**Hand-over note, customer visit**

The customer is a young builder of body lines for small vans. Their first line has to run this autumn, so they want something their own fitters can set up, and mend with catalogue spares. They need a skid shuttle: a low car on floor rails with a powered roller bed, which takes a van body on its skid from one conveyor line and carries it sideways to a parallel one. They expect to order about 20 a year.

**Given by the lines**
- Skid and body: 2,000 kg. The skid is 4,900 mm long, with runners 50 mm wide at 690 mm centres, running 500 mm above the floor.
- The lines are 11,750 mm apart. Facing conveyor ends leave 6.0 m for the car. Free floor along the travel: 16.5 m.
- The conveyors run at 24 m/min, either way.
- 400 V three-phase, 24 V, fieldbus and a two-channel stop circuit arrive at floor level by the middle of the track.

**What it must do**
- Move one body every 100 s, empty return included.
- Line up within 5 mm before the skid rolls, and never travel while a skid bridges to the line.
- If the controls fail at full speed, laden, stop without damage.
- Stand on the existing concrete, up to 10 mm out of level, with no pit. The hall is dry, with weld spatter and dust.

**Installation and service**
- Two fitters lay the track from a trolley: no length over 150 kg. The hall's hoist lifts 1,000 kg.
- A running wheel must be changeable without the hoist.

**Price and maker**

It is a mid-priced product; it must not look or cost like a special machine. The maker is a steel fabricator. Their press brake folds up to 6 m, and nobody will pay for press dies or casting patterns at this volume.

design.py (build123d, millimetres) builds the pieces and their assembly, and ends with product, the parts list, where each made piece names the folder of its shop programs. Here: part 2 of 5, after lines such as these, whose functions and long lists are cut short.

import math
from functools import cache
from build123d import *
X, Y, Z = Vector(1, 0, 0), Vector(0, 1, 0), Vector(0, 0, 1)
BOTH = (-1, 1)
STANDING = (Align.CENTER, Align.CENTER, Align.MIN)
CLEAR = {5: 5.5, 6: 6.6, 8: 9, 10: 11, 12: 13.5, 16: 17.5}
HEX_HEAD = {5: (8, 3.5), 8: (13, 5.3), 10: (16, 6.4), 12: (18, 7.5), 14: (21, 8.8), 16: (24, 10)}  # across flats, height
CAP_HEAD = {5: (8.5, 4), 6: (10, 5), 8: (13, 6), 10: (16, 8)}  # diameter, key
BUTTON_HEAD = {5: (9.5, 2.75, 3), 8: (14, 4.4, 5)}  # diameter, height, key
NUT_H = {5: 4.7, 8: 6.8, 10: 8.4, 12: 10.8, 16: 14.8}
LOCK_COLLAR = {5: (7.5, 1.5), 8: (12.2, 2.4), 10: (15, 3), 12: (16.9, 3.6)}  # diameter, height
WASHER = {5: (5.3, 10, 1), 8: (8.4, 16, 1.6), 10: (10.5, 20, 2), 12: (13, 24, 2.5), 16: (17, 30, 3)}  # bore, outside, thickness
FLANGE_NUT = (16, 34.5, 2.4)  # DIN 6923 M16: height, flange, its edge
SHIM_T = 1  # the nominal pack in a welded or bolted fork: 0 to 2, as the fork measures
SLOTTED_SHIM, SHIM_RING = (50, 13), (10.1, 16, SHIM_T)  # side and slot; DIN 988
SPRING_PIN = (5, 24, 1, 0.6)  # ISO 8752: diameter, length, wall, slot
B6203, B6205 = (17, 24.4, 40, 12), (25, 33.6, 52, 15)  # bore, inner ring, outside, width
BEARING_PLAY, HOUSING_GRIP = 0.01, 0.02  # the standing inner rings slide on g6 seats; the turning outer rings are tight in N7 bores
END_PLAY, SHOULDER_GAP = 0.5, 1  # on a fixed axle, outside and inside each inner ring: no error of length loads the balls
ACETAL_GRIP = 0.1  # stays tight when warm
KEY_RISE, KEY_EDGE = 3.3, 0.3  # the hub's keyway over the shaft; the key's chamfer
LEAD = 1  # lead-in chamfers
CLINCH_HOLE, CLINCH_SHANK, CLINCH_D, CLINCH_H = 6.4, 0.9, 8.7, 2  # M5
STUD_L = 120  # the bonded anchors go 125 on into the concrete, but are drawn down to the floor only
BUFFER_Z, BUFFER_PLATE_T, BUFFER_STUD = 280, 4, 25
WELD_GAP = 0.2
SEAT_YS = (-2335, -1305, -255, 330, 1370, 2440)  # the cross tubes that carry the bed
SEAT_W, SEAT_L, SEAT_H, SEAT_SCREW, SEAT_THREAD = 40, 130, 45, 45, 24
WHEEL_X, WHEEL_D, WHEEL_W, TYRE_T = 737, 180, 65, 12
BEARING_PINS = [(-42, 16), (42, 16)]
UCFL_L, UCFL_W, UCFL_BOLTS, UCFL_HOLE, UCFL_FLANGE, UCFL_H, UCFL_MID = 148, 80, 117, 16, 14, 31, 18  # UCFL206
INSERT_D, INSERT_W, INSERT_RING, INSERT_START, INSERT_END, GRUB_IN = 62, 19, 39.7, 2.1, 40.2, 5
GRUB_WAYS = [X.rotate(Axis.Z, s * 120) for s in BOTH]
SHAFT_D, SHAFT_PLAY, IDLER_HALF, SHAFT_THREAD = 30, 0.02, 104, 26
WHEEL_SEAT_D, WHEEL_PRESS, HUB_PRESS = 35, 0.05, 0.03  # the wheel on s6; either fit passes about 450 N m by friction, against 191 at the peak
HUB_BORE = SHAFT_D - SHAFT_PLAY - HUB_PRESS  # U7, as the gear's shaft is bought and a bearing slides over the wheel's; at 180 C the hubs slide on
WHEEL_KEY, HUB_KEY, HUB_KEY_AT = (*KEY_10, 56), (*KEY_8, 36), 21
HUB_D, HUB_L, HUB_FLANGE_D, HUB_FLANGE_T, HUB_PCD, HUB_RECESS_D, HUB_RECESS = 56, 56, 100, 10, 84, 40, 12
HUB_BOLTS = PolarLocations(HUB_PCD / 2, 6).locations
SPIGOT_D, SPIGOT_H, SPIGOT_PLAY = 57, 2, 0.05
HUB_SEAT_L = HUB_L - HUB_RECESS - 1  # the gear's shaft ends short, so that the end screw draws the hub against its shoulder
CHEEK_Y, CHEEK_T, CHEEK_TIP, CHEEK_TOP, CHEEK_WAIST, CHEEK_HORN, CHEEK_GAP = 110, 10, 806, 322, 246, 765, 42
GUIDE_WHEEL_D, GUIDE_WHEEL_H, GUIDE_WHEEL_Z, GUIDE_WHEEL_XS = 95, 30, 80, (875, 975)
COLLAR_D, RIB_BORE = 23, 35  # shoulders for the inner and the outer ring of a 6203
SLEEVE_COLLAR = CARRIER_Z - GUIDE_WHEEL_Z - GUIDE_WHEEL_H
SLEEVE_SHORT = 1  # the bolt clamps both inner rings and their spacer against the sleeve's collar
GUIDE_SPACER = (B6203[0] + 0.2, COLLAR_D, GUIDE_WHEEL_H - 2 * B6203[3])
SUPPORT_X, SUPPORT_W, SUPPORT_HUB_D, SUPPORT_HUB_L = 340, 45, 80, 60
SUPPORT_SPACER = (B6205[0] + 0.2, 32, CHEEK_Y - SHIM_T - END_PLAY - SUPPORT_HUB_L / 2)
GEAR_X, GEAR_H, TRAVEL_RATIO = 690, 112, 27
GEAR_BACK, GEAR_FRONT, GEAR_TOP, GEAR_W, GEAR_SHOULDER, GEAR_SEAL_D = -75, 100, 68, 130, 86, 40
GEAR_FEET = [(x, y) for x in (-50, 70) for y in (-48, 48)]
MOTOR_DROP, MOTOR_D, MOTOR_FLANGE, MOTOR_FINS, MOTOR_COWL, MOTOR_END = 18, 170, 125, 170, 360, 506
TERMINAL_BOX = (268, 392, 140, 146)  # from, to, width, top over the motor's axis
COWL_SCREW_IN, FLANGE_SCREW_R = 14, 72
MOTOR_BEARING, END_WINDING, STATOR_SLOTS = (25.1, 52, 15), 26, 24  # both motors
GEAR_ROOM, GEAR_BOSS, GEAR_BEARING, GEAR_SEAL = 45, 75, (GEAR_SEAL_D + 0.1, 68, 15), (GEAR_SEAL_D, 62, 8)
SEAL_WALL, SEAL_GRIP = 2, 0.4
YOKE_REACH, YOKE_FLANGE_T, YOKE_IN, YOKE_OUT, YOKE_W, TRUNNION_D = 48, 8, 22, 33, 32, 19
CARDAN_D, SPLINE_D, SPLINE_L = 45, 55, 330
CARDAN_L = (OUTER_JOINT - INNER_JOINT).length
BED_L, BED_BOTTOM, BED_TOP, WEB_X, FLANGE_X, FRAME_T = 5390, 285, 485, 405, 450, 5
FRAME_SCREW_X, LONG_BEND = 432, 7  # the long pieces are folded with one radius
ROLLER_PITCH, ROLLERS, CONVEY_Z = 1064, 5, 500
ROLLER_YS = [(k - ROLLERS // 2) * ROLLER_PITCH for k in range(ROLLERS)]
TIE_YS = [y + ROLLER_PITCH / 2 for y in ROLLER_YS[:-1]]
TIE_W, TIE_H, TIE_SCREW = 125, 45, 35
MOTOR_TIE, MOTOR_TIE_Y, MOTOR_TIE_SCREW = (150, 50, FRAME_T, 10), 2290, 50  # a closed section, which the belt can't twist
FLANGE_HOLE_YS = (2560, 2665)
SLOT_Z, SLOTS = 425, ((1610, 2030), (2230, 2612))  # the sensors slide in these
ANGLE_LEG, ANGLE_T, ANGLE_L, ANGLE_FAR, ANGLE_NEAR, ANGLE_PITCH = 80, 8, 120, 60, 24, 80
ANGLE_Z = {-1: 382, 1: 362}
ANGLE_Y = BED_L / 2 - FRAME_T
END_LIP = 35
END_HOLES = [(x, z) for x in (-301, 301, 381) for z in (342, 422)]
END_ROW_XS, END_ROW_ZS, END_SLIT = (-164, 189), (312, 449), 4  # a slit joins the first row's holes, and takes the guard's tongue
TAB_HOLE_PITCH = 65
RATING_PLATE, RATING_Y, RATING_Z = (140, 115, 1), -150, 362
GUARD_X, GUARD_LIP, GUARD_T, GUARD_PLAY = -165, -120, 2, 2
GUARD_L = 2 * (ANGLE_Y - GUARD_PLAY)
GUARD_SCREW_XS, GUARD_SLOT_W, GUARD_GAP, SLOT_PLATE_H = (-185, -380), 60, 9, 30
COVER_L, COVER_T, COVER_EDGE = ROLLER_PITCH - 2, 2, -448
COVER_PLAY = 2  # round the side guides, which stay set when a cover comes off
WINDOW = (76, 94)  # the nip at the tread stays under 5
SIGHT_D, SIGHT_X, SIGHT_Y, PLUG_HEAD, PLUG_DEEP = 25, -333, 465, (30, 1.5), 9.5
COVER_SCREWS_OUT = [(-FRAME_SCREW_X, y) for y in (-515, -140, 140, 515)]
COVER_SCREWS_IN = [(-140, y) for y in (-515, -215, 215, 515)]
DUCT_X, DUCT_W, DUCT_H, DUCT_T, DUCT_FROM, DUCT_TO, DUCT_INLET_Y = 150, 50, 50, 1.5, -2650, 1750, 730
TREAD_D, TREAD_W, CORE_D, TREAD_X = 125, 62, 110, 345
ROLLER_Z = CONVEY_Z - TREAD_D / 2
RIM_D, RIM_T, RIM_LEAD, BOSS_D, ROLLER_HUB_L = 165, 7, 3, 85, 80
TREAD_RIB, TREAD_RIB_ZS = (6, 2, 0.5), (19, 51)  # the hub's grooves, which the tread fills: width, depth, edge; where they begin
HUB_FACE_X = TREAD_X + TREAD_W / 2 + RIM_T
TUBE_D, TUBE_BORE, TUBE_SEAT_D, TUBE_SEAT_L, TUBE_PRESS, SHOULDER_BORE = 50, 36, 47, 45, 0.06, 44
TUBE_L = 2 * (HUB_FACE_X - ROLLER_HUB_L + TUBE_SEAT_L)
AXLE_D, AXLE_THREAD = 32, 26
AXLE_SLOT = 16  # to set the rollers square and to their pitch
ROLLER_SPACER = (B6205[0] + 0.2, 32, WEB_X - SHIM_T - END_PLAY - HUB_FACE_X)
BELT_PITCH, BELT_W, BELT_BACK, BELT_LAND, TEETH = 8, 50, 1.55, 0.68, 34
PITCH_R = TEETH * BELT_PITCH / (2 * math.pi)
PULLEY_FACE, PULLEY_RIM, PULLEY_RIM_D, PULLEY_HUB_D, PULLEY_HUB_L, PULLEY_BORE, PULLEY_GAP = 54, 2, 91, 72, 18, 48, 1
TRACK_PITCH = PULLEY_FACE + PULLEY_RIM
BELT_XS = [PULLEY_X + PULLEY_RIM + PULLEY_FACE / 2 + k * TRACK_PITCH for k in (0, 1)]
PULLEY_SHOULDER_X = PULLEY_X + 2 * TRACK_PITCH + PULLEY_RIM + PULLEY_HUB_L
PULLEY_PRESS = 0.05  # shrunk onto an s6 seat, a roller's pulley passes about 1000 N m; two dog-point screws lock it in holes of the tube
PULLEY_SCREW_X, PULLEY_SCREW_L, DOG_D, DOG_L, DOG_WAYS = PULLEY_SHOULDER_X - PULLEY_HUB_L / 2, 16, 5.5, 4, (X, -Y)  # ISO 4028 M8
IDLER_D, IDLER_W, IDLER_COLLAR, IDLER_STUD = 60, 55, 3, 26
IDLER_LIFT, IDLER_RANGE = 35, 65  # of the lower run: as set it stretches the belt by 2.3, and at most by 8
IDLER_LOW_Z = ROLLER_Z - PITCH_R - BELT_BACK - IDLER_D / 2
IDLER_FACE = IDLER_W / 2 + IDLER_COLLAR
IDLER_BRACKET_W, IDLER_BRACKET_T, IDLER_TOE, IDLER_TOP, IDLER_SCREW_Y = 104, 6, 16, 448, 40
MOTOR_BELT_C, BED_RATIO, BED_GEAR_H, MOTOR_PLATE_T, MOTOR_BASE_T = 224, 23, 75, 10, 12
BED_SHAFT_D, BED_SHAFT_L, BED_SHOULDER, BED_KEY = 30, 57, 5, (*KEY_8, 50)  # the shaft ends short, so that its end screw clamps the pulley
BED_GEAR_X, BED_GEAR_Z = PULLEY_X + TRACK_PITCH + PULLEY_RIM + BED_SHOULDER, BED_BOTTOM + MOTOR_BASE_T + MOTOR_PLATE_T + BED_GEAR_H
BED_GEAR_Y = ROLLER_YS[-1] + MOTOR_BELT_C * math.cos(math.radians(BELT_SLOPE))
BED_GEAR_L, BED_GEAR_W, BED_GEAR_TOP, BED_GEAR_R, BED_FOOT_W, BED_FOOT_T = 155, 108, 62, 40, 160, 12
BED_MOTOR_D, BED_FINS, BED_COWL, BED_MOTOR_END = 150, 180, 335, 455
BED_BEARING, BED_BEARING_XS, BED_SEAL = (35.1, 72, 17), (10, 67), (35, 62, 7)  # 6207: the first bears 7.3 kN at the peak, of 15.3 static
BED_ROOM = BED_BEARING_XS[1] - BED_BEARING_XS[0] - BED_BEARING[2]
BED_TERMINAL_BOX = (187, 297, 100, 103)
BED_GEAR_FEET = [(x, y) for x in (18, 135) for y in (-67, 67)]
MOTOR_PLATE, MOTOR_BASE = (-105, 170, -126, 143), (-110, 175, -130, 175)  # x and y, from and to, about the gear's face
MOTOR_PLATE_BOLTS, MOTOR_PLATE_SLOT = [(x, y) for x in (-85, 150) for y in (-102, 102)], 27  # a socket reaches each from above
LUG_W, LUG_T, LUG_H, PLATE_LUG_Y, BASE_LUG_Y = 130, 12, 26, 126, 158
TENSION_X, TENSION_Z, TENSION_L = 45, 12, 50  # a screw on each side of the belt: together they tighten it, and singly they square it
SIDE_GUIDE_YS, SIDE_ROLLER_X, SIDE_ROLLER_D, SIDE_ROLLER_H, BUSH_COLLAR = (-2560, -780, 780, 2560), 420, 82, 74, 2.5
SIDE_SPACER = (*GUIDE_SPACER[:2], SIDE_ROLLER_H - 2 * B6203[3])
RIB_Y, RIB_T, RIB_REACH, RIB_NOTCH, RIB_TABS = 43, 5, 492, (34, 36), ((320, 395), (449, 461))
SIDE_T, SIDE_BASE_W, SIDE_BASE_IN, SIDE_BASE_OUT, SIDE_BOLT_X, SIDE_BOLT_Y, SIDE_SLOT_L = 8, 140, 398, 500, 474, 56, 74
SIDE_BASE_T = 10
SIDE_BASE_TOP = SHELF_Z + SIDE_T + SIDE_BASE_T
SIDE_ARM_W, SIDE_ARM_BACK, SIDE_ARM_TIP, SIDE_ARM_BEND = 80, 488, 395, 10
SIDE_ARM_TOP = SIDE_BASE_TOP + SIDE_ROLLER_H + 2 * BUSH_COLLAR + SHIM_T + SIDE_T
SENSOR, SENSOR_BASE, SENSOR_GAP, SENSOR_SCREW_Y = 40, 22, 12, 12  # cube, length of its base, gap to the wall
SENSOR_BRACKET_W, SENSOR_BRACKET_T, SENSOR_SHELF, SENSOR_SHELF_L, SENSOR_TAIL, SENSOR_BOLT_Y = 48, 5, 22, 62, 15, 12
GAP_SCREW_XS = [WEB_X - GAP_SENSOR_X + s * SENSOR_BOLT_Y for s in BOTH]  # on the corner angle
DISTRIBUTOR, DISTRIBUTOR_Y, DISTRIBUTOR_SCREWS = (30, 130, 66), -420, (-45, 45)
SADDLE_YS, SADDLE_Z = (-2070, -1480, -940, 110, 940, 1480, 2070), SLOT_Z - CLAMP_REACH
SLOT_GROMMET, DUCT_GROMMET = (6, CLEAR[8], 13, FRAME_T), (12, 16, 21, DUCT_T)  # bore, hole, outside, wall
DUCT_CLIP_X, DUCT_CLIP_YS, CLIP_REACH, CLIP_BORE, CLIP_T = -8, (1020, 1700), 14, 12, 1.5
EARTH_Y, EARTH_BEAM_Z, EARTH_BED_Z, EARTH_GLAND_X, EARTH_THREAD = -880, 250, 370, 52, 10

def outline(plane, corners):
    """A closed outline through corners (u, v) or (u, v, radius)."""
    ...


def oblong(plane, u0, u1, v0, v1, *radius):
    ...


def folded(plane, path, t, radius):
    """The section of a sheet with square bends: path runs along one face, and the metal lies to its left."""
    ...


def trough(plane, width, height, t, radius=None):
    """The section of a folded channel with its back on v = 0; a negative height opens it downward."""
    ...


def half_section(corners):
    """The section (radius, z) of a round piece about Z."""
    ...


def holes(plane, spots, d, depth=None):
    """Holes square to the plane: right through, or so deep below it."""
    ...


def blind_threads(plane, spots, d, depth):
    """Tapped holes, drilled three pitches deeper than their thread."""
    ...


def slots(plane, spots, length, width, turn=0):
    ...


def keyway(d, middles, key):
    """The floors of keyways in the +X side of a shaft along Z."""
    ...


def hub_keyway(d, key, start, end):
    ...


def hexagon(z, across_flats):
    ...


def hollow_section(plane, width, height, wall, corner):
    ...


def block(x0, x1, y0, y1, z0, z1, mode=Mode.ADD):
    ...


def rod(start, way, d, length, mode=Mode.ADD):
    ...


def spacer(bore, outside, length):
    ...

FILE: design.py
@cache
def make_flange_hub():
    """Takes a cardan flange of 100 to ISO 7646: spigot 57, six M8 on a circle of 84."""
    bore, boss, rim, spigot, recess, edge = HUB_BORE / 2, HUB_D / 2, HUB_FLANGE_D / 2, (SPIGOT_D - SPIGOT_PLAY) / 2, HUB_RECESS_D / 2, LEAD / 2
    back, floor, top = HUB_L - HUB_FLANGE_T, HUB_L - HUB_RECESS, HUB_L + SPIGOT_H
    outside = [(boss - LEAD, 0), (boss, LEAD), (boss, back), (rim, back), (rim, HUB_L - LEAD), (rim - LEAD, HUB_L), (spigot, HUB_L), (spigot, top - edge), (spigot - edge, top)]
    inside = [(recess + LEAD, top), (recess, top - LEAD), (recess, floor), (bore, floor), (bore, LEAD), (bore + LEAD, 0)]
    with BuildPart() as p:
        revolve(half_section(outside + inside))
        hub_keyway(SHAFT_D, HUB_KEY, 0, HUB_L)
        with Locations(*HUB_BOLTS):
            Cylinder(8 / 2, HUB_L, align=STANDING, mode=Mode.SUBTRACT)
    return p.part


def bearing_bore(length, bearing, rib, grip=HOUSING_GRIP):
    """The bore, from top to bottom, of a wheel with a bearing in each end and a rib between them."""
    r, width = (bearing[2] - grip) / 2, bearing[3]
    return [(r + LEAD / 2, length), (r, length - LEAD / 2), (r, length - width), (rib / 2, length - width), (rib / 2, width), (r, width), (r, LEAD / 2), (r + LEAD / 2, 0)]


def plain_wheel(d, length, edge, grip):
    with BuildPart() as p:
        revolve(half_section([(d / 2 - edge, 0), (d / 2, edge), (d / 2, length - edge), (d / 2 - edge, length), *bearing_bore(length, B6203, RIB_BORE, grip)]))
    return p.part


def collar_bush(collar, seat):
    """A seat for 6203 bearings on an M10 bolt, with the collar on z = 0."""
    r, bore, edge = (B6203[0] - BEARING_PLAY) / 2, CLEAR[10] / 2, LEAD / 2
    with BuildPart() as p:
        revolve(half_section([(bore, 0), (COLLAR_D / 2, 0), (COLLAR_D / 2, collar), (r, collar), (r, collar + seat - edge), (r - edge, collar + seat), (bore, collar + seat)]))
    return p.part


def axle(wall, wheel_face):
    """A fixed axle between two walls, with a seat for a 6205 and an M12 thread at each end."""
    r, end, shoulder = (B6205[0] - BEARING_PLAY) / 2, wall - SHIM_T, wheel_face - B6205[3] - SHOULDER_GAP
    side = [(AXLE_D / 2, shoulder), (r, shoulder), (r, end - LEAD), (r - LEAD, end), (0, end)]
    with BuildPart() as p:
        revolve(half_section(side + [(radius, -z) for radius, z in side[::-1]]))
        for s in BOTH:
            blind_threads(Plane((0, 0, s * end), z_dir=s * Z), [(0, 0)], 12, AXLE_THREAD)
    return p.part


@cache
def make_guide_wheel():
    return plain_wheel(GUIDE_WHEEL_D, GUIDE_WHEEL_H, 2, HOUSING_GRIP)


@cache
def make_guide_sleeve():
    return collar_bush(SLEEVE_COLLAR, GUIDE_WHEEL_H - SLEEVE_SHORT)


@cache
def make_guide_spacer():
    return spacer(*GUIDE_SPACER)


@cache
def make_support_wheel():
    step, r, hub = (SUPPORT_HUB_L - SUPPORT_W) / 2, WHEEL_D / 2, SUPPORT_HUB_D / 2
    side = [(hub - LEAD, 0), (hub, LEAD), (hub, step), (r - 2, step), (r, step + 2)]
    with BuildPart() as p:
        revolve(half_section([*side, *[(radius, SUPPORT_HUB_L - z) for radius, z in side[::-1]], *bearing_bore(SUPPORT_HUB_L, B6205, SHOULDER_BORE)]))
    return p.part


@cache
def make_support_axle():
    return axle(CHEEK_Y, SUPPORT_HUB_L / 2)


@cache
def make_support_spacer():
    return spacer(*SUPPORT_SPACER)


# ======== Bed frame

SEAT_SCREW_YS = [y + s * SEAT_SCREW for y in SEAT_YS for s in BOTH]
TIE_SCREW_YS = [y + s * TIE_SCREW for y in TIE_YS for s in BOTH] + [MOTOR_TIE_Y + s * MOTOR_TIE_SCREW for s in BOTH]
IDLER_SCREWS = [(x, s * IDLER_SCREW_Y) for x in BELT_XS for s in BOTH]
COVER_SCREWS = [(x, middle + y) for middle in ROLLER_YS for x, y in COVER_SCREWS_OUT + COVER_SCREWS_IN if x > -WEB_X or abs(middle + y) < SIDE_GUIDE_YS[-1]]


def angle_screws(side):
    """A corner angle's screws: how far from the corner in the web and in the end plate, and their heights."""
    in_web, in_end = (ANGLE_NEAR, ANGLE_FAR)[::side]
    return in_web, in_end, [ANGLE_Z[side] + s * ANGLE_PITCH / 2 for s in BOTH]


def side_frame(side):
    """A channel with its flanges outward. The holes in the top flange let a key down to the screws below."""
    path = [(side * FLANGE_X, BED_TOP), (side * WEB_X, BED_TOP), (side * WEB_X, BED_BOTTOM), (side * FLANGE_X, BED_BOTTOM)][::side]
    in_web, _, heights = angle_screws(side)
    with BuildPart() as p:
        extrude(folded(Plane.XZ, path, FRAME_T, LONG_BEND), BED_L / 2, both=True)
        holes(Plane.XY, [(side * FRAME_SCREW_X, y) for y in SEAT_SCREW_YS + TIE_SCREW_YS], CLEAR[10])
        holes(Plane.XY, [(side * FRAME_SCREW_X, s * y) for y in FLANGE_HOLE_YS for s in BOTH], CLEAR[10])
        extrude(slots(Plane.YZ, [(y, ROLLER_Z) for y in ROLLER_YS], AXLE_SLOT, CLEAR[12]), side * FLANGE_X, mode=Mode.SUBTRACT)
        holes(Plane.YZ, [(s * (ANGLE_Y - in_web), z) for s in BOTH for z in heights], CLEAR[8])
        for start, end in SLOTS:
            extrude(slots(Plane.YZ, [(s * (start + end) / 2, SLOT_Z) for s in BOTH], end - start, CLEAR[8]), side * FLANGE_X, mode=Mode.SUBTRACT)
        with BuildSketch(Plane.YZ):  # slots for the tabs of the guide ribs
            for low, high in RIB_TABS:
                with Locations(*[(y + s * RIB_Y, (low + high) / 2) for y in SIDE_GUIDE_YS for s in BOTH]):
                    Rectangle(RIB_T + 2 * WELD_GAP, high - low + 2 * WELD_GAP)
        extrude(amount=side * FLANGE_X, mode=Mode.SUBTRACT)
        if side < 0:
            holes(Plane.XY.offset(BED_TOP), [(x, y) for x, y in COVER_SCREWS if x < -WEB_X], 5, FRAME_T)
        else:
            holes(Plane.YZ, [(DISTRIBUTOR_Y + y, SLOT_Z) for y in DISTRIBUTOR_SCREWS], 5)
            holes(Plane.YZ, [(y, SADDLE_Z) for y in SADDLE_YS] + [(EARTH_Y, EARTH_BED_Z)], 5)
    return p.part


@cache
def make_drive_side_frame():
    return side_frame(-1)


@cache
def make_open_side_frame():
    return side_frame(1)


def channel_corners():
    """The room inside a side frame, clear of its bends: the corners along the web, from the top down."""
    web, top, bottom, relief = WEB_X + FRAME_T, BED_TOP - FRAME_T, BED_BOTTOM + FRAME_T + 2 * WELD_GAP, LONG_BEND
    return [(web + relief, top), (web, top - relief), (web, bottom + relief), (web + relief, bottom)]


@cache
def make_frame_tab():
    """Closes the end of a side frame."""
    corners = channel_corners()
    with BuildPart() as p:
        extrude(outline(Plane.XZ, [*corners, (FLANGE_X, corners[-1][1]), (FLANGE_X, corners[0][1])]), FRAME_T / 2, both=True)
        holes(Plane.XZ, [(FRAME_SCREW_X, (BED_TOP + BED_BOTTOM) / 2 + k * TAB_HOLE_PITCH) for k in (-1, 0, 1)], CLEAR[10])
    return p.part


@cache
def make_guide_rib():
    corners, web = channel_corners(), WEB_X + FRAME_T
    top, bottom, (deep, high) = corners[0][1], corners[-1][1], RIB_NOTCH
    notch = [(web, SLOT_Z + high / 2), (web + deep, SLOT_Z + high / 2, 17), (web + deep, SLOT_Z - high / 2, 17), (web, SLOT_Z - high / 2)]
    with BuildPart() as p:
        edge = [(FLANGE_X - 3, bottom), (RIB_REACH, top - 10), (RIB_REACH, top)]
        extrude(outline(Plane.XZ, [*corners[:2], *notch, *corners[2:], *edge]), RIB_T / 2, both=True)
        for low, upper in RIB_TABS:
            block(WEB_X + 0.5, web, -RIB_T / 2, RIB_T / 2, low, upper)
    return p.part


@cache
def make_guide_shelf():
    with BuildPart() as p:
        extrude(oblong(Plane.XY, FLANGE_X, SIDE_BASE_OUT, -SIDE_BASE_W / 2, SIDE_BASE_W / 2, 4), SIDE_T)
        holes(Plane.XY, [(SIDE_BOLT_X, s * SIDE_BOLT_Y) for s in BOTH], 8)
    return p.part


def end_plate(end):
    """The end of the bed, with its outer face on y = 0."""
    path = [(0, BED_BOTTOM), (0, BED_TOP), (-end * END_LIP, BED_TOP)][::end]
    with BuildPart() as p:
        extrude(folded(Plane.YZ, path, FRAME_T, FRAME_T), WEB_X - 0.5, both=True)
        holes(Plane.XZ, END_HOLES + [(x, z) for x in END_ROW_XS for z in END_ROW_ZS], CLEAR[8])
        block(END_ROW_XS[0] - END_SLIT / 2, END_ROW_XS[0] + END_SLIT / 2, -FRAME_T, FRAME_T, *END_ROW_ZS, Mode.SUBTRACT)
        holes(Plane.XY, [(x, -end * 2 * END_LIP / 3) for x in END_ROW_XS], CLEAR[6])
        for side in BOTH:
            _, in_end, heights = angle_screws(side)
            holes(Plane.XZ, [(side * (WEB_X - in_end), z) for z in heights], CLEAR[8])
    return p.part


@cache
def make_near_end_plate():
    return end_plate(-1)


@cache
def make_far_end_plate():
    return end_plate(1)


@cache
def make_corner_angle():
    with BuildPart() as p:
        section = [(0, 0), (ANGLE_LEG, 0), (ANGLE_LEG, ANGLE_T), (ANGLE_T, ANGLE_T), (ANGLE_T, ANGLE_LEG), (0, ANGLE_LEG)]
        extrude(outline(Plane.XY, section), ANGLE_L / 2, both=True)
        holes(Plane.XZ, [(ANGLE_FAR, s * ANGLE_PITCH / 2) for s in BOTH], 8)
        holes(Plane.YZ, [(ANGLE_NEAR, s * ANGLE_PITCH / 2) for s in BOTH], 8)
        holes(Plane.XZ, [(x, 0) for x in GAP_SCREW_XS], 5)
    return p.part


@cache
def make_bed_tie():
    """A channel, open downward, under both side frames."""
    with BuildPart() as p:
        extrude(trough(Plane.YZ, TIE_W, -TIE_H, FRAME_T), FLANGE_X, both=True)
        holes(Plane.XY, [(a * FRAME_SCREW_X, b * TIE_SCREW) for a in BOTH for b in BOTH], CLEAR[10])
        holes(Plane.XY, IDLER_SCREWS, CLEAR[8])
        holes(Plane.XY, [(x, 0) for x in (*GUARD_SCREW_XS, DUCT_X)], 5)
    return p.part


@cache
def make_motor_tie():
    """Its ends stay open for the nuts."""
    with BuildPart() as p:
        extrude(hollow_section(Plane.YZ, *MOTOR_TIE), FLANGE_X, both=True)
        holes(Plane.XY.offset(MOTOR_TIE[1] / 2), [(a * FRAME_SCREW_X, b * MOTOR_TIE_SCREW) for a in BOTH for b in BOTH], CLEAR[10], FRAME_T)
    return p.part


@cache
def make_motor_base():
    """Welded on the motor tie, with the threads for the motor plate."""
    with BuildPart() as p:
        extrude(oblong(Plane.XY, *MOTOR_BASE, 8), MOTOR_BASE_T)
        holes(Plane.XY, MOTOR_PLATE_BOLTS, 10)
    return p.part


@cache
def make_motor_plate():
    """Slides on the motor base to tighten the motor belt."""
    with BuildPart() as p:
        extrude(oblong(Plane.XY, *MOTOR_PLATE, 8), MOTOR_PLATE_T)
        extrude(slots(Plane.XY, MOTOR_PLATE_BOLTS, MOTOR_PLATE_SLOT, CLEAR[10], 90), MOTOR_PLATE_T, mode=Mode.SUBTRACT)
        holes(Plane.XY, BED_GEAR_FEET, 8)
    return p.part


def lug(bottom, d):
    """The motor plate's top is z = 0."""
    with BuildPart() as p:
        extrude(outline(Plane.XZ, [(-LUG_W / 2, bottom), (LUG_W / 2, bottom), (LUG_W / 2, LUG_H, 6), (-LUG_W / 2, LUG_H, 6)]), -LUG_T)
        holes(Plane.XZ, [(s * TENSION_X, TENSION_Z) for s in BOTH], d)
    return p.part


@cache
def make_tension_lug():
    return lug(0, 8)


@cache
def make_base_lug():
    return lug(-MOTOR_PLATE_T, CLEAR[8])


@cache
def make_idler_bracket():
    """Stands on a bed tie, with the belt's middle on x = 0; its slot lets the idler up against the lower run."""
    floor, back = BED_BOTTOM + GUARD_T, -IDLER_FACE - IDLER_BRACKET_T
    with BuildPart() as p:
        extrude(folded(Plane.XZ, [(back, IDLER_TOP), (back, floor), (IDLER_TOE, floor)], IDLER_BRACKET_T, IDLER_BRACKET_T), IDLER_BRACKET_W / 2, both=True)
        fillet(p.edges().filter_by(Axis.X).group_by(Axis.Z)[-1], IDLER_D / 2)
        extrude(slots(Plane.YZ, [(0, IDLER_LOW_Z + IDLER_RANGE / 2)], IDLER_RANGE + CLEAR[12], CLEAR[12], 90), back, mode=Mode.SUBTRACT)
        holes(Plane.XY, [(0, s * IDLER_SCREW_Y) for s in BOTH], CLEAR[8])
    return p.part


@cache
def make_belt_guard():
    """The floor and the inner wall of the belt room; its lip carries the covers."""
    floor, half = BED_BOTTOM + GUARD_T, GUARD_L / 2
    path = [(GUARD_LIP, BED_TOP), (GUARD_X, BED_TOP), (GUARD_X, floor), (GUARD_PLAY - WEB_X, floor)]
    foot, body, step = BED_FOOT_W / 2 + GUARD_GAP, BED_GEAR_W / 2 + GUARD_GAP, BED_FOOT_T - BED_GEAR_H + GUARD_GAP
    arch = [(foot, -BED_GEAR_H), (foot, step, GUARD_GAP), (body, step), (body, BED_GEAR_TOP + GUARD_GAP, BED_GEAR_R + GUARD_GAP)]
    with BuildPart() as p:
        extrude(folded(Plane.XZ, path, GUARD_T, LONG_BEND), half, both=True)
        block(GUARD_X, GUARD_X + GUARD_T, -BED_L / 2, BED_L / 2, END_ROW_ZS[0] + GUARD_GAP, END_ROW_ZS[1] - GUARD_GAP)  # a tongue at each end
        extrude(slots(Plane.YZ, [(y, ROLLER_Z + GUARD_SLOT_W) for y in ROLLER_YS], 3 * GUARD_SLOT_W, GUARD_SLOT_W, 90), -WEB_X, mode=Mode.SUBTRACT)
        # the gearmotor, its plate and their base stand through the wall
        for (*_, near, far), top, play in ((MOTOR_BASE, MOTOR_BASE_T, GUARD_PLAY), (MOTOR_PLATE, MOTOR_BASE_T + MOTOR_PLATE_T, GUARD_GAP)):
            block(BED_GEAR_X + MOTOR_BASE[0] - 2 * GUARD_PLAY, 0, BED_GEAR_Y + near - play, BED_GEAR_Y + far + play,
                  BED_BOTTOM, BED_BOTTOM + top + GUARD_PLAY, Mode.SUBTRACT)
        extrude(outline(Plane.YZ.shift_origin((0, BED_GEAR_Y, BED_GEAR_Z)), arch + [(-y, *rest) for y, *rest in arch[::-1]]), -WEB_X, mode=Mode.SUBTRACT)
        with BuildSketch(Plane.XY.offset(BED_BOTTOM)), Locations((-SUPPORT_X, 0)):  # over the support wheel's crown
            RectangleRounded(WHEEL_D / 2 - GUARD_GAP, SUPPORT_W + GUARD_GAP, 3)
        extrude(amount=GUARD_T, mode=Mode.SUBTRACT)
        with Locations(*[(GUARD_X, s * BED_L / 2, BED_TOP) for s in BOTH]):  # under the lips of the end plates
            Box(WEB_X, 2 * (END_LIP + GUARD_PLAY), 2 * (FRAME_T + GUARD_GAP), mode=Mode.SUBTRACT)
        holes(Plane.XY, [(x, y) for y in TIE_YS for x in GUARD_SCREW_XS], CLEAR[5])
        holes(Plane.XY, [(BELT_XS[k % 2], y + s * IDLER_SCREW_Y) for k, y in enumerate(TIE_YS) for s in BOTH], CLEAR[8])
        holes(Plane.XY, [(x, middle + y) for middle in ROLLER_YS for x, y in COVER_SCREWS_IN], CLINCH_HOLE)
    return p.part


def cover(k):
    """Over the k-th roller; turned over, it serves the other half of the bed."""
    middle, half = ROLLER_YS[k], SIDE_BASE_W / 2 + COVER_PLAY
    with BuildPart() as p:
        extrude(oblong(Plane.XY, COVER_EDGE, GUARD_LIP, -COVER_L / 2, COVER_L / 2, 2), COVER_T)
        with BuildSketch(), Locations((-TREAD_X, 0)):
            RectangleRounded(*WINDOW, 3)
        extrude(amount=COVER_T, mode=Mode.SUBTRACT)
        for y in (y - middle for y in SIDE_GUIDE_YS if abs(y - middle) < COVER_L / 2):
            end = COVER_L if k == ROLLERS - 1 else y + half
            extrude(oblong(Plane.XY, -SIDE_BASE_OUT, COVER_PLAY - SIDE_BASE_IN, y - half, end, 3), COVER_T, mode=Mode.SUBTRACT)
        holes(Plane.XY, [(SIGHT_X, s * SIGHT_Y) for s in BOTH], SIGHT_D)  # plugged; to look at the belts
        holes(Plane.XY, [(x, y - middle) for x, y in COVER_SCREWS if abs(y - middle) < COVER_L / 2], CLEAR[5])
    return p.part


@cache
def make_cover():
    return cover(ROLLERS // 2)


@cache
def make_inner_cover():
    return cover(ROLLERS - 2)


@cache
def make_end_cover():
    return cover(ROLLERS - 1)


@cache
def make_slot_plate():
    """Hangs under a cover, and shuts the guard's slot above the roller."""
    half = GUARD_SLOT_W / 2 - GUARD_PLAY
    with BuildPart() as p:
        extrude(oblong(Plane.YZ, -half, half, -SLOT_PLATE_H, 0), GUARD_T)
        holes(Plane.YZ, [(0, ROLLER_Z - BED_TOP)], 2 * half - 1)
    return p.part


@cache
def make_cable_duct():
    with BuildPart() as p:
        extrude(trough(Plane.XZ.offset(-DUCT_TO), DUCT_W, DUCT_H, DUCT_T, LONG_BEND), DUCT_TO - DUCT_FROM)
        holes(Plane.XY, [(0, y) for y in TIE_YS] + [(DUCT_CLIP_X, y) for y in DUCT_CLIP_YS], CLEAR[5])
        holes(Plane.XY, [(0, DUCT_INLET_Y)], DUCT_GROMMET[1])
    return p.part


@cache
def make_rating_plate():
    with BuildPart() as p:
        with BuildSketch():
            RectangleRounded(*RATING_PLATE[:2], 4)
        extrude(amount=RATING_PLATE[2])
    return p.part


def sensor_bracket(bolt):
    """Its back lies on x = 0 with the bolts on z = 0."""
    with BuildPart() as p:
        path = [(SENSOR_SHELF_L, SENSOR_SHELF), (0, SENSOR_SHELF), (0, -SENSOR_TAIL)]
        extrude(folded(Plane.XZ, path, SENSOR_BRACKET_T, SENSOR_BRACKET_T), SENSOR_BRACKET_W / 2, both=True)
        holes(Plane.YZ, [(s * SENSOR_BOLT_Y, 0) for s in BOTH], CLEAR[bolt])
        holes(Plane.XY, [(SENSOR_GAP + SENSOR_BASE / 2, s * SENSOR_SCREW_Y) for s in BOTH], 5)
    return p.part


@cache
def make_sensor_bracket():
    return sensor_bracket(8)


@cache
def make_beam_sensor_bracket():
    return sensor_bracket(5)


# ======== Rollers and side guides

@cache
def make_roller_axle():
    return axle(WEB_X, HUB_FACE_X)


@cache
def make_roller_spacer():
    return spacer(*ROLLER_SPACER)


@cache
def make_roller_tube():
    """A press seat for a hub on each end; behind the first, the pulley's seat with its shoulder."""
    r, seat, end = (TUBE_SEAT_D + TUBE_PRESS) / 2, (PULLEY_BORE + PULLEY_PRESS) / 2, TUBE_L / 2
    step = end - TUBE_SEAT_L
    side = [(r, step), (r, end - 2 * LEAD), (r - LEAD / 2, end), (TUBE_BORE / 2, end)]
    between = [(seat, LEAD - step), (seat, PULLEY_SHOULDER_X), (TUBE_D / 2, PULLEY_SHOULDER_X), (TUBE_D / 2, step - LEAD)]
    with BuildPart() as p:
        revolve(half_section(side + [(radius, -z) for radius, z in side[::-1]] + between))
        for way in DOG_WAYS:
            rod(Z * PULLEY_SCREW_X, way, DOG_D, TUBE_D, Mode.SUBTRACT)
    return p.part


def tread_seat():
    """The face between hub and tread: knurled and primed, with two grooves that hold the tread sideways."""
    core, (width, depth, edge) = CORE_D / 2, TREAD_RIB
    groove = [(core, -edge), (core - edge, 0), (core - depth, 0), (core - depth, width), (core - edge, width), (core, width + edge)]
    return [(core, RIM_T), *[(r, start + z) for start in TREAD_RIB_ZS for r, z in groove], (core, RIM_T + TREAD_W)]


def roller_hub(outside):
    """A hub with a 6205 in its outer face (z = 0) and the tube pressed into its boss."""
    seat, ring, deep, floor, edge = TUBE_SEAT_D / 2, (B6205[2] - HOUSING_GRIP) / 2, B6205[3], ROLLER_HUB_L - TUBE_SEAT_L, LEAD / 2
    boss = [(BOSS_D / 2, ROLLER_HUB_L - LEAD), (BOSS_D / 2 - LEAD, ROLLER_HUB_L)]
    bore = [(seat + edge, ROLLER_HUB_L), (seat, ROLLER_HUB_L - edge), (seat, floor), (SHOULDER_BORE / 2, floor), (SHOULDER_BORE / 2, deep),
            (ring, deep), (ring, edge), (ring + edge, 0)]
    with BuildPart() as p:
        revolve(half_section(outside + boss + bore))
    return p.part


@cache
def make_plain_hub():
    boss = BOSS_D / 2
    return roller_hub([(boss - LEAD, 0), (boss, LEAD), (boss, RIM_T), *tread_seat(), (boss, RIM_T + TREAD_W)])


@cache
def make_flanged_hub():
    rim, across = RIM_D / 2, TREAD_W + 2 * RIM_T
    flange = [(rim - LEAD, 0), (rim, LEAD), (rim, RIM_T - RIM_LEAD), (rim - RIM_LEAD, RIM_T)]
    return roller_hub([*flange, *tread_seat(), *[(r, across - z) for r, z in flange[::-1]], (BOSS_D / 2, across)])


def tread():
    with BuildPart() as p:
        revolve(half_section([*tread_seat(), (TREAD_D / 2, RIM_T + TREAD_W), (TREAD_D / 2, RIM_T)]))
    return p.part


@cache
def make_plain_tread():
    return tread()


@cache
def make_flanged_tread():
    return tread()


@cache
def make_side_guide_base():
    with BuildPart() as p:
        extrude(oblong(Plane.XY, SIDE_BASE_IN, SIDE_BASE_OUT, -SIDE_BASE_W / 2, SIDE_BASE_W / 2, 8), -SIDE_BASE_T)
        spots = [((SIDE_BASE_IN + SIDE_BASE_OUT) / 2, s * SIDE_BOLT_Y) for s in BOTH]
        extrude(slots(Plane.XY, spots, SIDE_SLOT_L, CLEAR[8]), -SIDE_BASE_T, mode=Mode.SUBTRACT)
        holes(Plane.XY, [(SIDE_ROLLER_X, 0)], 10)
    return p.part

@cache
def make_side_guide_arm():
    top = SIDE_ARM_TOP - SIDE_BASE_TOP
    with BuildPart() as p:
        extrude(folded(Plane.XZ, [(SIDE_ARM_BACK, 0), (SIDE_ARM_BACK, top), (SIDE_ARM_TIP, top)], SIDE_T, SIDE_ARM_BEND), SIDE_ARM_W / 2, both=True)
        fillet(p.edges().filter_by(Axis.Z).group_by(Axis.X)[0], 34)
        holes(Plane.XY, [(SIDE_ROLLER_X, 0)], CLEAR[10])
    return p.part


@cache
def make_side_roller():
    """Its bolt clamps both inner rings and their spacer between the collars of two bushes."""
    return plain_wheel(SIDE_ROLLER_D, SIDE_ROLLER_H, 3, ACETAL_GRIP)


@cache
def make_side_bush():
    return collar_bush(BUSH_COLLAR, SIDE_ROLLER_H / 2 - SLEEVE_SHORT)


@cache
def make_side_spacer():
    return spacer(*SIDE_SPACER)


# ======== Bought: fasteners and bearings

def shank(d, length):
    return half_section([(0, 0), (0, -length), (d / 2 - 0.6, -length), (d / 2, 0.6 - length), (d / 2, 0)])


@cache
def make_hex_bolt(d, length):
    with BuildPart() as p:
        extrude(hexagon(0, HEX_HEAD[d][0]), HEX_HEAD[d][1])
        revolve(shank(d, length))
    return p.part


@cache
def make_cap_screw(d, length):
    with BuildPart() as p:
        Cylinder(CAP_HEAD[d][0] / 2, d, align=STANDING)
        extrude(hexagon(d, CAP_HEAD[d][1]), -d / 2, mode=Mode.SUBTRACT)
        revolve(shank(d, length))
    return p.part


@cache
def make_button_screw(d, length):
    head, height, key = BUTTON_HEAD[d]
    with BuildPart() as p:
        revolve(half_section([(0, 0), (head / 2, 0), (head / 2, height / 6), (0.42 * head, height / 2), (head / 4, height), (0, height)]))
        extrude(hexagon(height, key), -height / 2, mode=Mode.SUBTRACT)
        revolve(shank(d, length))
    return p.part


@cache
def make_set_screw(d, length):
    with BuildPart() as p:
        revolve(shank(d, length))
        extrude(hexagon(0, d / 2), -d / 2, mode=Mode.SUBTRACT)
    return p.part


@cache
def make_dog_screw():
    with BuildPart() as p:
        add(make_set_screw(8, PULLEY_SCREW_L - DOG_L))
        rod(-Z * PULLEY_SCREW_L, Z, DOG_D - 0.1, DOG_L)
    return p.part


@cache
def make_stud(d, length):
    with BuildPart() as p:
        revolve(shank(d, length))
    return p.part


@cache
def make_anchor_stud():
    with BuildPart() as p:
        rod((0, 0, 0), Z, 16, STUD_L)
        chamfer(p.edges().group_by(Axis.Z)[-1], LEAD)
    return p.part


@cache
def make_nut(d):
    with BuildPart() as p:
        extrude(hexagon(0, HEX_HEAD[d][0]), NUT_H[d])
        holes(Plane.XY, [(0, 0)], d)
    return p.part


@cache
def make_flange_nut():
    # the teeth under its flange are left off
    (height, flange, edge), flats = FLANGE_NUT, HEX_HEAD[16][0]
    with BuildPart() as p:
        extrude(hexagon(0, flats), height)
        Cylinder(flange / 2, edge, align=STANDING)
        holes(Plane.XY, [(0, 0)], 16)
    return p.part


@cache
def make_lock_nut(d):
    with BuildPart() as p:
        extrude(hexagon(0, HEX_HEAD[d][0]), NUT_H[d])
        rod((0, 0, NUT_H[d]), Z, *LOCK_COLLAR[d])
        chamfer(p.edges().group_by(Axis.Z)[-1], d / 10)
        holes(Plane.XY, [(0, 0)], d)
    return p.part


@cache
def make_clinch_nut():
    with BuildPart() as p:
        Cylinder(CLINCH_D / 2, CLINCH_H, align=STANDING)
        rod((0, 0, 0), -Z, CLINCH_HOLE, CLINCH_SHANK)
        holes(Plane.XY, [(0, 0)], 5)
    return p.part


@cache
def make_hole_plug():
    r, (head, height), barb, wall = SIGHT_D / 2 - 0.05, PLUG_HEAD, 0.5, 1.3
    finger = [(r, 0), (r, -COVER_T), (r + barb, -COVER_T - barb), (r - barb, -PLUG_DEEP), (r - wall, -PLUG_DEEP), (r - wall, 0)]
    with BuildPart() as p:
        revolve(half_section([(0, 0), (0, height), (head / 2, height, 1), (head / 2, 0), *finger]))
        with BuildSketch(), PolarLocations(r, 6):
            Rectangle(6, 2.3)
        extrude(amount=-PLUG_DEEP, mode=Mode.SUBTRACT)
    return p.part


@cache
def make_ring(bore, outside, length):
    with BuildPart() as p:
        Cylinder(outside / 2, length, align=STANDING)
        holes(Plane.XY, [(0, 0)], bore)
    return p.part


@cache
def make_slotted_shim():
    """Its slot opens along X."""
    side, slot = SLOTTED_SHIM
    with BuildPart() as p:
        extrude(oblong(Plane.XY, -side / 2, side / 2, -side / 2, side / 2, 3), SHIM_T)
        extrude(slots(Plane.XY, [(side / 2, 0)], side + slot, slot), SHIM_T, mode=Mode.SUBTRACT)
    return p.part


@cache
def make_spring_pin():
    d, length, wall, slot = SPRING_PIN
    with BuildPart() as p:
        rod((0, 0, 0), -Z, d, length)
        chamfer(p.edges().filter_by(GeomType.CIRCLE), wall / 2)
        holes(Plane.XY, [(0, 0)], d - 2 * wall)
        block(-slot / 2, slot / 2, -d, 0, -length, 0, Mode.SUBTRACT)
    return p.part


def make_washer(d):
    return make_ring(*WASHER[d])


def make_inner_ring(bearing):
    return make_ring(bearing[0], bearing[1], bearing[3])


@cache
def make_outer_ring(bearing):
    """With the balls and the seals, which lie a little deep."""
    _, inner, outside, width = bearing
    side = [(inner / 2 + 0.05, 0.3), (outside / 2 - 3, 0.3), (outside / 2 - 3, 0), (outside / 2 - 0.6, 0), (outside / 2, 0.6)]
    with BuildPart() as p:
        revolve(half_section(side + [(r, width - z) for r, z in side[::-1]]))
    return p.part


@cache
def make_lip_seal(shaft, outside, width):
    """Its back lies on z = 0, and its lip is drawn into the shaft."""
    r, lip = outside / 2, shaft / 2 - SEAL_GRIP
    case = [(lip + SEAL_WALL, 0), (r, 0), (r, width), (r - SEAL_WALL, width), (r - SEAL_WALL, SEAL_WALL), (lip + 1.5 * SEAL_WALL, SEAL_WALL)]
    with BuildPart() as p:
        revolve(half_section([*case, (lip + SEAL_WALL, width - 1), (lip, width - 1), (lip, width - 1 - SEAL_WALL)]))
    return p.part


@cache
def make_key(key):
    width, height, _, length = key
    with BuildPart() as p:
        extrude(slots(Plane.XY, [(0, 0)], length, width), height)
        levels = p.edges().group_by(Axis.Z)
        chamfer(levels[0] + levels[-1], KEY_EDGE)
    return p.part


@cache
def make_flange_bearing():
    ear = (UCFL_L - UCFL_BOLTS) / 2
    lean = math.acos((UCFL_W / 2 - ear) / (UCFL_BOLTS / 2))
    quarter = [(UCFL_BOLTS / 2 + ear * math.cos(lean), ear * math.sin(lean)), (UCFL_W / 2 * math.cos(lean), UCFL_W / 2 * math.sin(lean))]
    upper = quarter + [(-x, y) for x, y in quarter[::-1]]
    with BuildPart() as p:
        with BuildSketch():
            Polygon(*upper, *[(-x, -y) for x, y in upper], align=None)
            Circle(UCFL_W / 2)
            with GridLocations(UCFL_BOLTS, 1, 2, 1):
                Circle(ear)
        extrude(amount=UCFL_FLANGE)
        Cone(UCFL_W / 2 - 1, 0.46 * UCFL_W, UCFL_H, align=STANDING)
        rod((0, 0, UCFL_MID + 5), X + Y, 6, UCFL_W / 2 + 8)  # grease nipple
        holes(Plane.XY, [(s * UCFL_BOLTS / 2, 0) for s in BOTH], UCFL_HOLE)
        holes(Plane.XY, BEARING_PINS, SPRING_PIN[0])
        holes(Plane.XY, [(0, 0)], INSERT_RING + 0.1)
        for s in BOTH:  # down to the insert's seals
            rod((0, 0, UCFL_MID + s * INSERT_W / 2), s * Z, INSERT_D - 4, UCFL_H, Mode.SUBTRACT)
    return p.part


@cache
def make_flange_bearing_ring():
    with BuildPart() as p:
        rod((0, 0, INSERT_START), Z, INSERT_RING, INSERT_END - INSERT_START)
        holes(Plane.XY, [(0, 0)], SHAFT_D)
        for way in GRUB_WAYS:
            rod((0, 0, INSERT_END - GRUB_IN), way, 6, INSERT_RING, Mode.SUBTRACT)
    return p.part


@cache
def make_wheel_centre():
    rim, half = WHEEL_D / 2 - TYRE_T, WHEEL_W / 2
    side = [(WHEEL_SEAT_D / 2, half), (30, half), (32, 9, 5), (rim - 12, 9, 5), (rim - 10, half), (rim, half)]
    with BuildPart() as p:
        revolve(half_section(side + [(r, -z, *rest) for r, z, *rest in side[::-1]]))
        hub_keyway(WHEEL_SEAT_D, WHEEL_KEY, -half, half)
    return p.part


@cache
def make_wheel_tyre():
    r, half = WHEEL_D / 2, WHEEL_W / 2
    with BuildPart() as p:
        revolve(half_section([(r - TYRE_T, -half), (r, -half, 4), (r, half, 4), (r - TYRE_T, half)]))
    return p.part


@cache
def make_buffer(d, length):
    with BuildPart() as p:
        revolve(half_section([(0, BUFFER_PLATE_T), (d / 2, BUFFER_PLATE_T), (d / 2, length, 4), (0, length)]))
    return p.part


@cache
def make_buffer_plate(d):
    with BuildPart() as p:
        Cylinder(d / 2, BUFFER_PLATE_T, align=STANDING)
        revolve(shank(12, BUFFER_STUD))
    return p.part


# ======== Bought: cardan shafts

def fork(centre, towards, pin):
    """Two ears about a joint's centre, on a bridge that lies in the direction towards."""
    with BuildSketch(Plane(centre, x_dir=towards, z_dir=pin), mode=Mode.PRIVATE) as ear:
        Circle(YOKE_W / 2)
        Rectangle(YOKE_REACH - YOKE_FLANGE_T, YOKE_W, align=(Align.MIN, Align.CENTER))
        Circle(TRUNNION_D / 2, mode=Mode.SUBTRACT)
    extrude(ear.sketch, YOKE_OUT, both=True)
    with Locations(Plane(centre, x_dir=towards, z_dir=pin)):
        Box(2 * YOKE_IN + 6, YOKE_W, 2 * YOKE_IN, mode=Mode.SUBTRACT)


@cache
def make_cardan_yoke():
    with BuildPart() as p:
        Cylinder(HUB_FLANGE_D / 2, YOKE_FLANGE_T, align=STANDING)
        with Locations(*HUB_BOLTS):
            Cylinder(8.2 / 2, YOKE_FLANGE_T, align=STANDING, mode=Mode.SUBTRACT)
        rod((0, 0, 0), Z, SPIGOT_D, SPIGOT_H + 0.5, Mode.SUBTRACT)
        fork((0, 0, YOKE_REACH), -Z, X)
    return p.part


@cache
def make_cardan_cross():
    """With its four needle cups and their seals."""
    with BuildPart() as p:
        Box(26, 26, 26)
        for way in (X, -X, Y, -Y):
            rod(way * 13, way, 23, YOKE_IN - 13.05)
            rod(way * 13, way, TRUNNION_D - 0.06, YOKE_OUT - 13)
    return p.part


@cache
def make_cardan_tube():
    """From the inner joint along Z. The tube and the sliding spline at the wheel's end are one solid"""
    neck, r, sleeve = YOKE_REACH - YOKE_FLANGE_T, CARDAN_D / 2, SPLINE_D / 2
    spline, end = CARDAN_L - SPLINE_L, CARDAN_L - neck
    with BuildPart() as p:
        revolve(half_section([(0, neck), (sleeve + 3, neck), (sleeve, neck + 14), (r + 2, neck + 24), (r + 2, neck + 30), (r, neck + 30), (r, spline),
                              (sleeve, spline + 6), (sleeve, spline + 18), (r, spline + 22), (r, spline + 34), (sleeve - 2, spline + 40), (sleeve - 2, spline + 135),
                              (sleeve, spline + 137), (sleeve, end - 60), (r, end - 55), (r, end - 35), (sleeve, end - 25), (sleeve + 3, end), (0, end)]))
        fork((0, 0, 0), Z, Y)
        fork((0, 0, CARDAN_L), -Z, Y)
    return p.part


# ======== Bought

SCREW_WAYS = [(a * Y).rotate(Axis.X, b * 30) for a in BOTH for b in BOTH]


def screw_head(seat, way, d):
    with BuildSketch(Plane(seat, z_dir=way), mode=Mode.PRIVATE) as head:
        RegularPolygon(HEX_HEAD[d][0] / 2, 6, major_radius=False)
    extrude(head.sketch, HEX_HEAD[d][1])


def stator(d, flange, fins, cowl, terminal):
    """A finned motor body along X with its end shield and terminal box."""
    (start, end, width, top), (_, seat, width_of_bearing) = terminal, MOTOR_BEARING
    with BuildPart() as p:
        rod((flange, 0, 0), X, 0.92 * d, 12)
        rod((flange, 0, 0), X, 0.8 * d, cowl - flange)
        rod((fins - 12, 0, 0), X, 0.96 * d, 12)
        with BuildSketch(Plane.YZ.offset(fins)), PolarLocations(0.44 * d, 32):
            Rectangle(0.12 * d, 3)
        extrude(amount=cowl - fins)
        extrude(oblong(Plane.XY.offset(0.36 * d), start + 3, end - 3, 3 - width / 2, width / 2 - 3, 8), top - 0.36 * d - 16)
        extrude(oblong(Plane.XY.offset(top), start, end, -width / 2, width / 2, 10), -16)  # lid
        chamfer(p.edges().group_by(Axis.Z)[-1], 5)
        rod((cowl, 0, 0), X, d + 2, d, Mode.SUBTRACT)
        rod((flange, 0, 0), X, 25.1, cowl, Mode.SUBTRACT)
        rod((fins - width_of_bearing, 0, 0), X, seat, cowl, Mode.SUBTRACT)
        rod((fins, 0, 0), X, 0.72 * d, cowl - fins - width_of_bearing, Mode.SUBTRACT)
    return p.part


def stator_slots(d, x):
    with BuildSketch(Plane.YZ.offset(x), mode=Mode.PRIVATE) as sketch, PolarLocations(0.29 * d, STATOR_SLOTS):
        Rectangle(0.06 * d, 0.035 * d)
    return sketch.sketch


def stack_length(fins, cowl):
    return cowl - fins - MOTOR_BEARING[2] - 2 * END_WINDING


@cache
def make_core(d, fins, cowl):
    with BuildPart() as p:
        rod((fins + END_WINDING, 0, 0), X, 0.72 * d, stack_length(fins, cowl))
        holes(Plane.YZ, [(0, 0)], d / 2 + 1)
        extrude(stator_slots(d, fins), cowl, mode=Mode.SUBTRACT)
    return p.part


@cache
def make_winding(d, fins, cowl):
    start, length = fins + END_WINDING, stack_length(fins, cowl)
    with BuildPart() as p:
        extrude(stator_slots(d, start), length)
        for x, way in ((start, -X), (start + length, X)):
            rod((x, 0, 0), way, 0.66 * d, END_WINDING - 4)
        holes(Plane.YZ, [(0, 0)], d / 2 + 2)
    return p.part


def fan_cowl(d, start, end):
    with BuildPart() as p:
        section = [(start, d / 2), (end - 22, d / 2, 12), (end, d / 2 - 14, 6), (end, 0), (end - 2, 0), (end - 2, d / 2 - 16), (end - 23, d / 2 - 2), (start, d / 2 - 2)]
        revolve(outline(Plane.XY, section), Axis.X)
        with BuildSketch(Plane.YZ.offset(end)):  # air grille
            with Locations(*[(11 * i, 11 * j) for i in range(-6, 7) for j in range(-6, 7) if 11 * math.hypot(i, j) < d / 2 - 23]):
                Rectangle(9, 9)
        extrude(amount=-2, mode=Mode.SUBTRACT)
        for way in SCREW_WAYS:
            screw_head(X * (start + COWL_SCREW_IN) + way * (d / 2 - 0.5), way, 5)
    return p.part


def motor_brake(d, start):
    with BuildPart() as p:
        rod((start, 0, 0), X, 0.72 * d, 50)
        rod((start, 0, 0), X, 26, 50, Mode.SUBTRACT)
        rod((start + 6, 0, 0), X, 0.6 * d, 9, Mode.SUBTRACT)  # the disc's room
    return p.part


def motor_encoder(start):
    with BuildPart() as p:
        rod((start + 50, 0, 0), X, 58, 28)
        rod((start + 50, 0, 0), X, 25.1, 28, Mode.SUBTRACT)
    return p.part


def rotor(d, pinion, fins, cowl, end):
    """Shaft with pinion, cage, brake disc and fan."""
    with BuildPart() as p:
        rod((pinion, 0, 0), X, 25, end - 10 - pinion)
        rod((fins + END_WINDING, 0, 0), X, d / 2, stack_length(fins, cowl))
        rod((fins + 0.05, 0, 0), X, 32, cowl - fins - MOTOR_BEARING[2] - 0.1)
        rod((cowl + 6.3, 0, 0), X, 0.56 * d, 8.4)
        rod((end - 36, 0, 0), X, 0.76 * d, 3)
        with BuildSketch(Plane.YZ.offset(end - 33)), PolarLocations(0.22 * d, 7):
            Rectangle(0.3 * d, 3)
        extrude(amount=20)
    return p.part


@cache
def make_travel_gear_case():
    side = [(GEAR_BACK, -GEAR_H), (GEAR_FRONT, -GEAR_H), (GEAR_FRONT, GEAR_TOP - 18, 10), (GEAR_FRONT - 50, GEAR_TOP, 20), (GEAR_BACK, GEAR_TOP, 45)]
    with BuildPart() as p:
        extrude(outline(Plane.XZ, side), GEAR_W / 2, both=True)
        fillet([e for face in p.faces().filter_by(Axis.Y) for e in face.edges() if e.center().Z > -GEAR_H + 1], 6)
        rod((0, -GEAR_BOSS, 0), Y, 100, 2 * GEAR_BOSS)  # bearing bosses
        rod((GEAR_FRONT - 10, 0, -MOTOR_DROP), X, 135, 22)
        rod((GEAR_FRONT + 12, 0, -MOTOR_DROP), X, 160, MOTOR_FLANGE - GEAR_FRONT - 12)
        for way in SCREW_WAYS:  # the screws of the motor's flange
            screw_head(Vector(GEAR_FRONT + 12, 0, -MOTOR_DROP) + way * FLANGE_SCREW_R, -X, 8)
        for s in BOTH:  # ribs
            extrude(oblong(Plane.XZ.offset(s * 45), -40, GEAR_FRONT - 20, 40, GEAR_TOP + 6, 8), 4, both=True)
        extrude(oblong(Plane.XY.offset(GEAR_TOP), -25, 45, -32, 32, 8), 4)  # inspection lid
        rod((10, 0, GEAR_TOP), Z, 16, 14)  # breather
        rod((0, -GEAR_ROOM, 0), Y, 120, 2 * GEAR_ROOM, Mode.SUBTRACT)  # oil room
        for way in (Y, -Y):
            rod(way * GEAR_ROOM, way, *GEAR_BEARING[1:], Mode.SUBTRACT)
            rod(way * GEAR_BOSS, -way, *GEAR_SEAL[1:], Mode.SUBTRACT)
        rod((0, 0, -MOTOR_DROP), X, 34, MOTOR_FLANGE, Mode.SUBTRACT)
        holes(Plane.XZ, [(0, 0)], GEAR_SEAL_D + 0.1)
        holes(Plane.XY.offset(20 - GEAR_H), GEAR_FEET, 10, 20)
    return p.part


@cache
def make_travel_output():
    """Along Z, with its bevel wheel and a key in each end."""
    with BuildPart() as p:
        Cylinder(GEAR_SEAL_D / 2, 2 * GEAR_SHOULDER)
        Cylinder((SHAFT_D - SHAFT_PLAY) / 2, 2 * (GEAR_SHOULDER + HUB_SEAT_L))
        revolve(half_section([(0, 13.5), (48, 13.5), (56, 22), (56, 30), (26, 34), (26, 44.95), (0, 44.95)]))
        rod((0, 0, -44.95), Z, 52, 10)
        extrude(keyway(SHAFT_D, [s * (GEAR_SHOULDER + HUB_KEY_AT) for s in BOTH], HUB_KEY), HUB_KEY[1])
        for s in BOTH:
            rod((0, 0, s * (GEAR_SHOULDER + HUB_SEAT_L)), -s * Z, 10, SHAFT_THREAD, Mode.SUBTRACT)
    return p.part


@cache
def make_travel_stator():
    return stator(MOTOR_D, MOTOR_FLANGE, MOTOR_FINS, MOTOR_COWL, TERMINAL_BOX)


@cache
def make_travel_cowl():
    return fan_cowl(MOTOR_D, MOTOR_COWL, MOTOR_END)


@cache
def make_travel_brake():
    return motor_brake(MOTOR_D, MOTOR_COWL)


@cache
def make_travel_encoder():
    return motor_encoder(MOTOR_COWL)


@cache
def make_travel_rotor():
    return rotor(MOTOR_D, 28, MOTOR_FINS, MOTOR_COWL, MOTOR_END)


@cache
def make_travel_plug():
    """The keyed plug on the terminal box, with its locking bail."""
    start, low = TERMINAL_BOX[1] - 3, MOTOR_D / 2 + 3
    with BuildPart() as p:
        extrude(oblong(Plane.YZ.offset(start), -42, 42, low, low + 38, 6), 42)
        for s in BOTH:
            bail = [(start + 12, low + 14), (start + 40, low + 52, 8), (start + 62, low + 44), (start + 60, low + 37), (start + 43, low + 42), (start + 20, low + 10)]
            extrude(outline(Plane.XZ.offset(s * 43), bail), 2, both=True)
        rod((start + 55, -43, low + 42), Y, 6, 86)
    return p.part


@cache
def make_bed_gear_case():
    with BuildPart() as p:
        half = BED_GEAR_W / 2
        extrude(outline(Plane.YZ, [(-half, -BED_GEAR_H), (half, -BED_GEAR_H), (half, BED_GEAR_TOP, BED_GEAR_R), (-half, BED_GEAR_TOP, BED_GEAR_R)]), BED_GEAR_L)
        extrude(oblong(Plane.XY.offset(-BED_GEAR_H), 0, BED_GEAR_L - 4, -BED_FOOT_W / 2, BED_FOOT_W / 2, 6), BED_FOOT_T)
        holes(Plane.XY, BED_GEAR_FEET, CLEAR[8])
        holes(Plane.YZ, [(0, 0)], BED_BEARING[0])
        rod((0, 0, 0), X, *BED_SEAL[1:], Mode.SUBTRACT)
        for x in BED_BEARING_XS:
            rod((x, 0, 0), X, *BED_BEARING[1:], Mode.SUBTRACT)
            rod((x + BED_BEARING[2], 0, 0), X, 92, BED_ROOM, Mode.SUBTRACT)  # the oil room of a stage
    return p.part


@cache
def make_bed_output():
    """Along Z from the gear's face, with its gear wheel between the bearings and its key towards X."""
    tip = -BED_SHOULDER - BED_SHAFT_L
    with BuildPart() as p:
        rod((0, 0, tip), Z, BED_SHAFT_D - SHAFT_PLAY, BED_SHAFT_L)
        rod((0, 0, -BED_SHOULDER), Z, BED_SEAL[0], 105)
        rod((0, 0, -BED_SHOULDER), Z, 42, BED_SHOULDER - 0.05)
        rod((0, 0, BED_BEARING_XS[1] - 0.05), -Z, 86, BED_ROOM - 0.1)
        rod((0, 0, 89), Z, 25.1, 11, Mode.SUBTRACT)  # the pinion's pilot runs here
        extrude(keyway(BED_SHAFT_D, [tip + BED_SHAFT_L / 2], BED_KEY), BED_KEY[1])
        rod((0, 0, tip), Z, 10, SHAFT_THREAD, Mode.SUBTRACT)
    return p.part


@cache
def make_bed_stator():
    return stator(BED_MOTOR_D, BED_GEAR_L, BED_FINS, BED_COWL, BED_TERMINAL_BOX)


@cache
def make_bed_cowl():
    return fan_cowl(BED_MOTOR_D, BED_COWL, BED_MOTOR_END)


@cache
def make_bed_brake():
    return motor_brake(BED_MOTOR_D, BED_COWL)


@cache
def make_bed_rotor():
    return rotor(BED_MOTOR_D, 90, BED_FINS, BED_COWL, BED_MOTOR_END)


# ======== Bought: belt drive

def pulley(tracks, bore, key=None):
    """Along Z, with a keyway towards X; or with a hub, last, for set screws."""
    tip, length = PITCH_R - BELT_LAND - 0.02, tracks * TRACK_PITCH + PULLEY_RIM
    groove = outline(Plane.XY, [(0.3, 3.15), (-3.5, 2.2, 2), (-3.5, -2.2, 2), (0.3, -3.15)])
    with BuildPart() as p:
        with BuildSketch():
            Circle(tip)
            with PolarLocations(tip, TEETH):
                add(groove, mode=Mode.SUBTRACT)
        extrude(amount=length)
        for k in range(tracks + 1):
            rod((0, 0, k * TRACK_PITCH), Z, PULLEY_RIM_D, PULLEY_RIM)
        if key:
            hub_keyway(bore, key, 0, length)
        else:
            rod((0, 0, length), Z, PULLEY_HUB_D, PULLEY_HUB_L)
            for way in DOG_WAYS:
                rod((0, 0, length + PULLEY_HUB_L / 2), way, 8, PULLEY_HUB_D, Mode.SUBTRACT)
        holes(Plane.XY, [(0, 0)], bore)
    return p.part


@cache
def make_roller_pulley():
    return pulley(2, PULLEY_BORE)


@cache
def make_motor_pulley():
    return pulley(1, BED_SHAFT_D, BED_KEY)
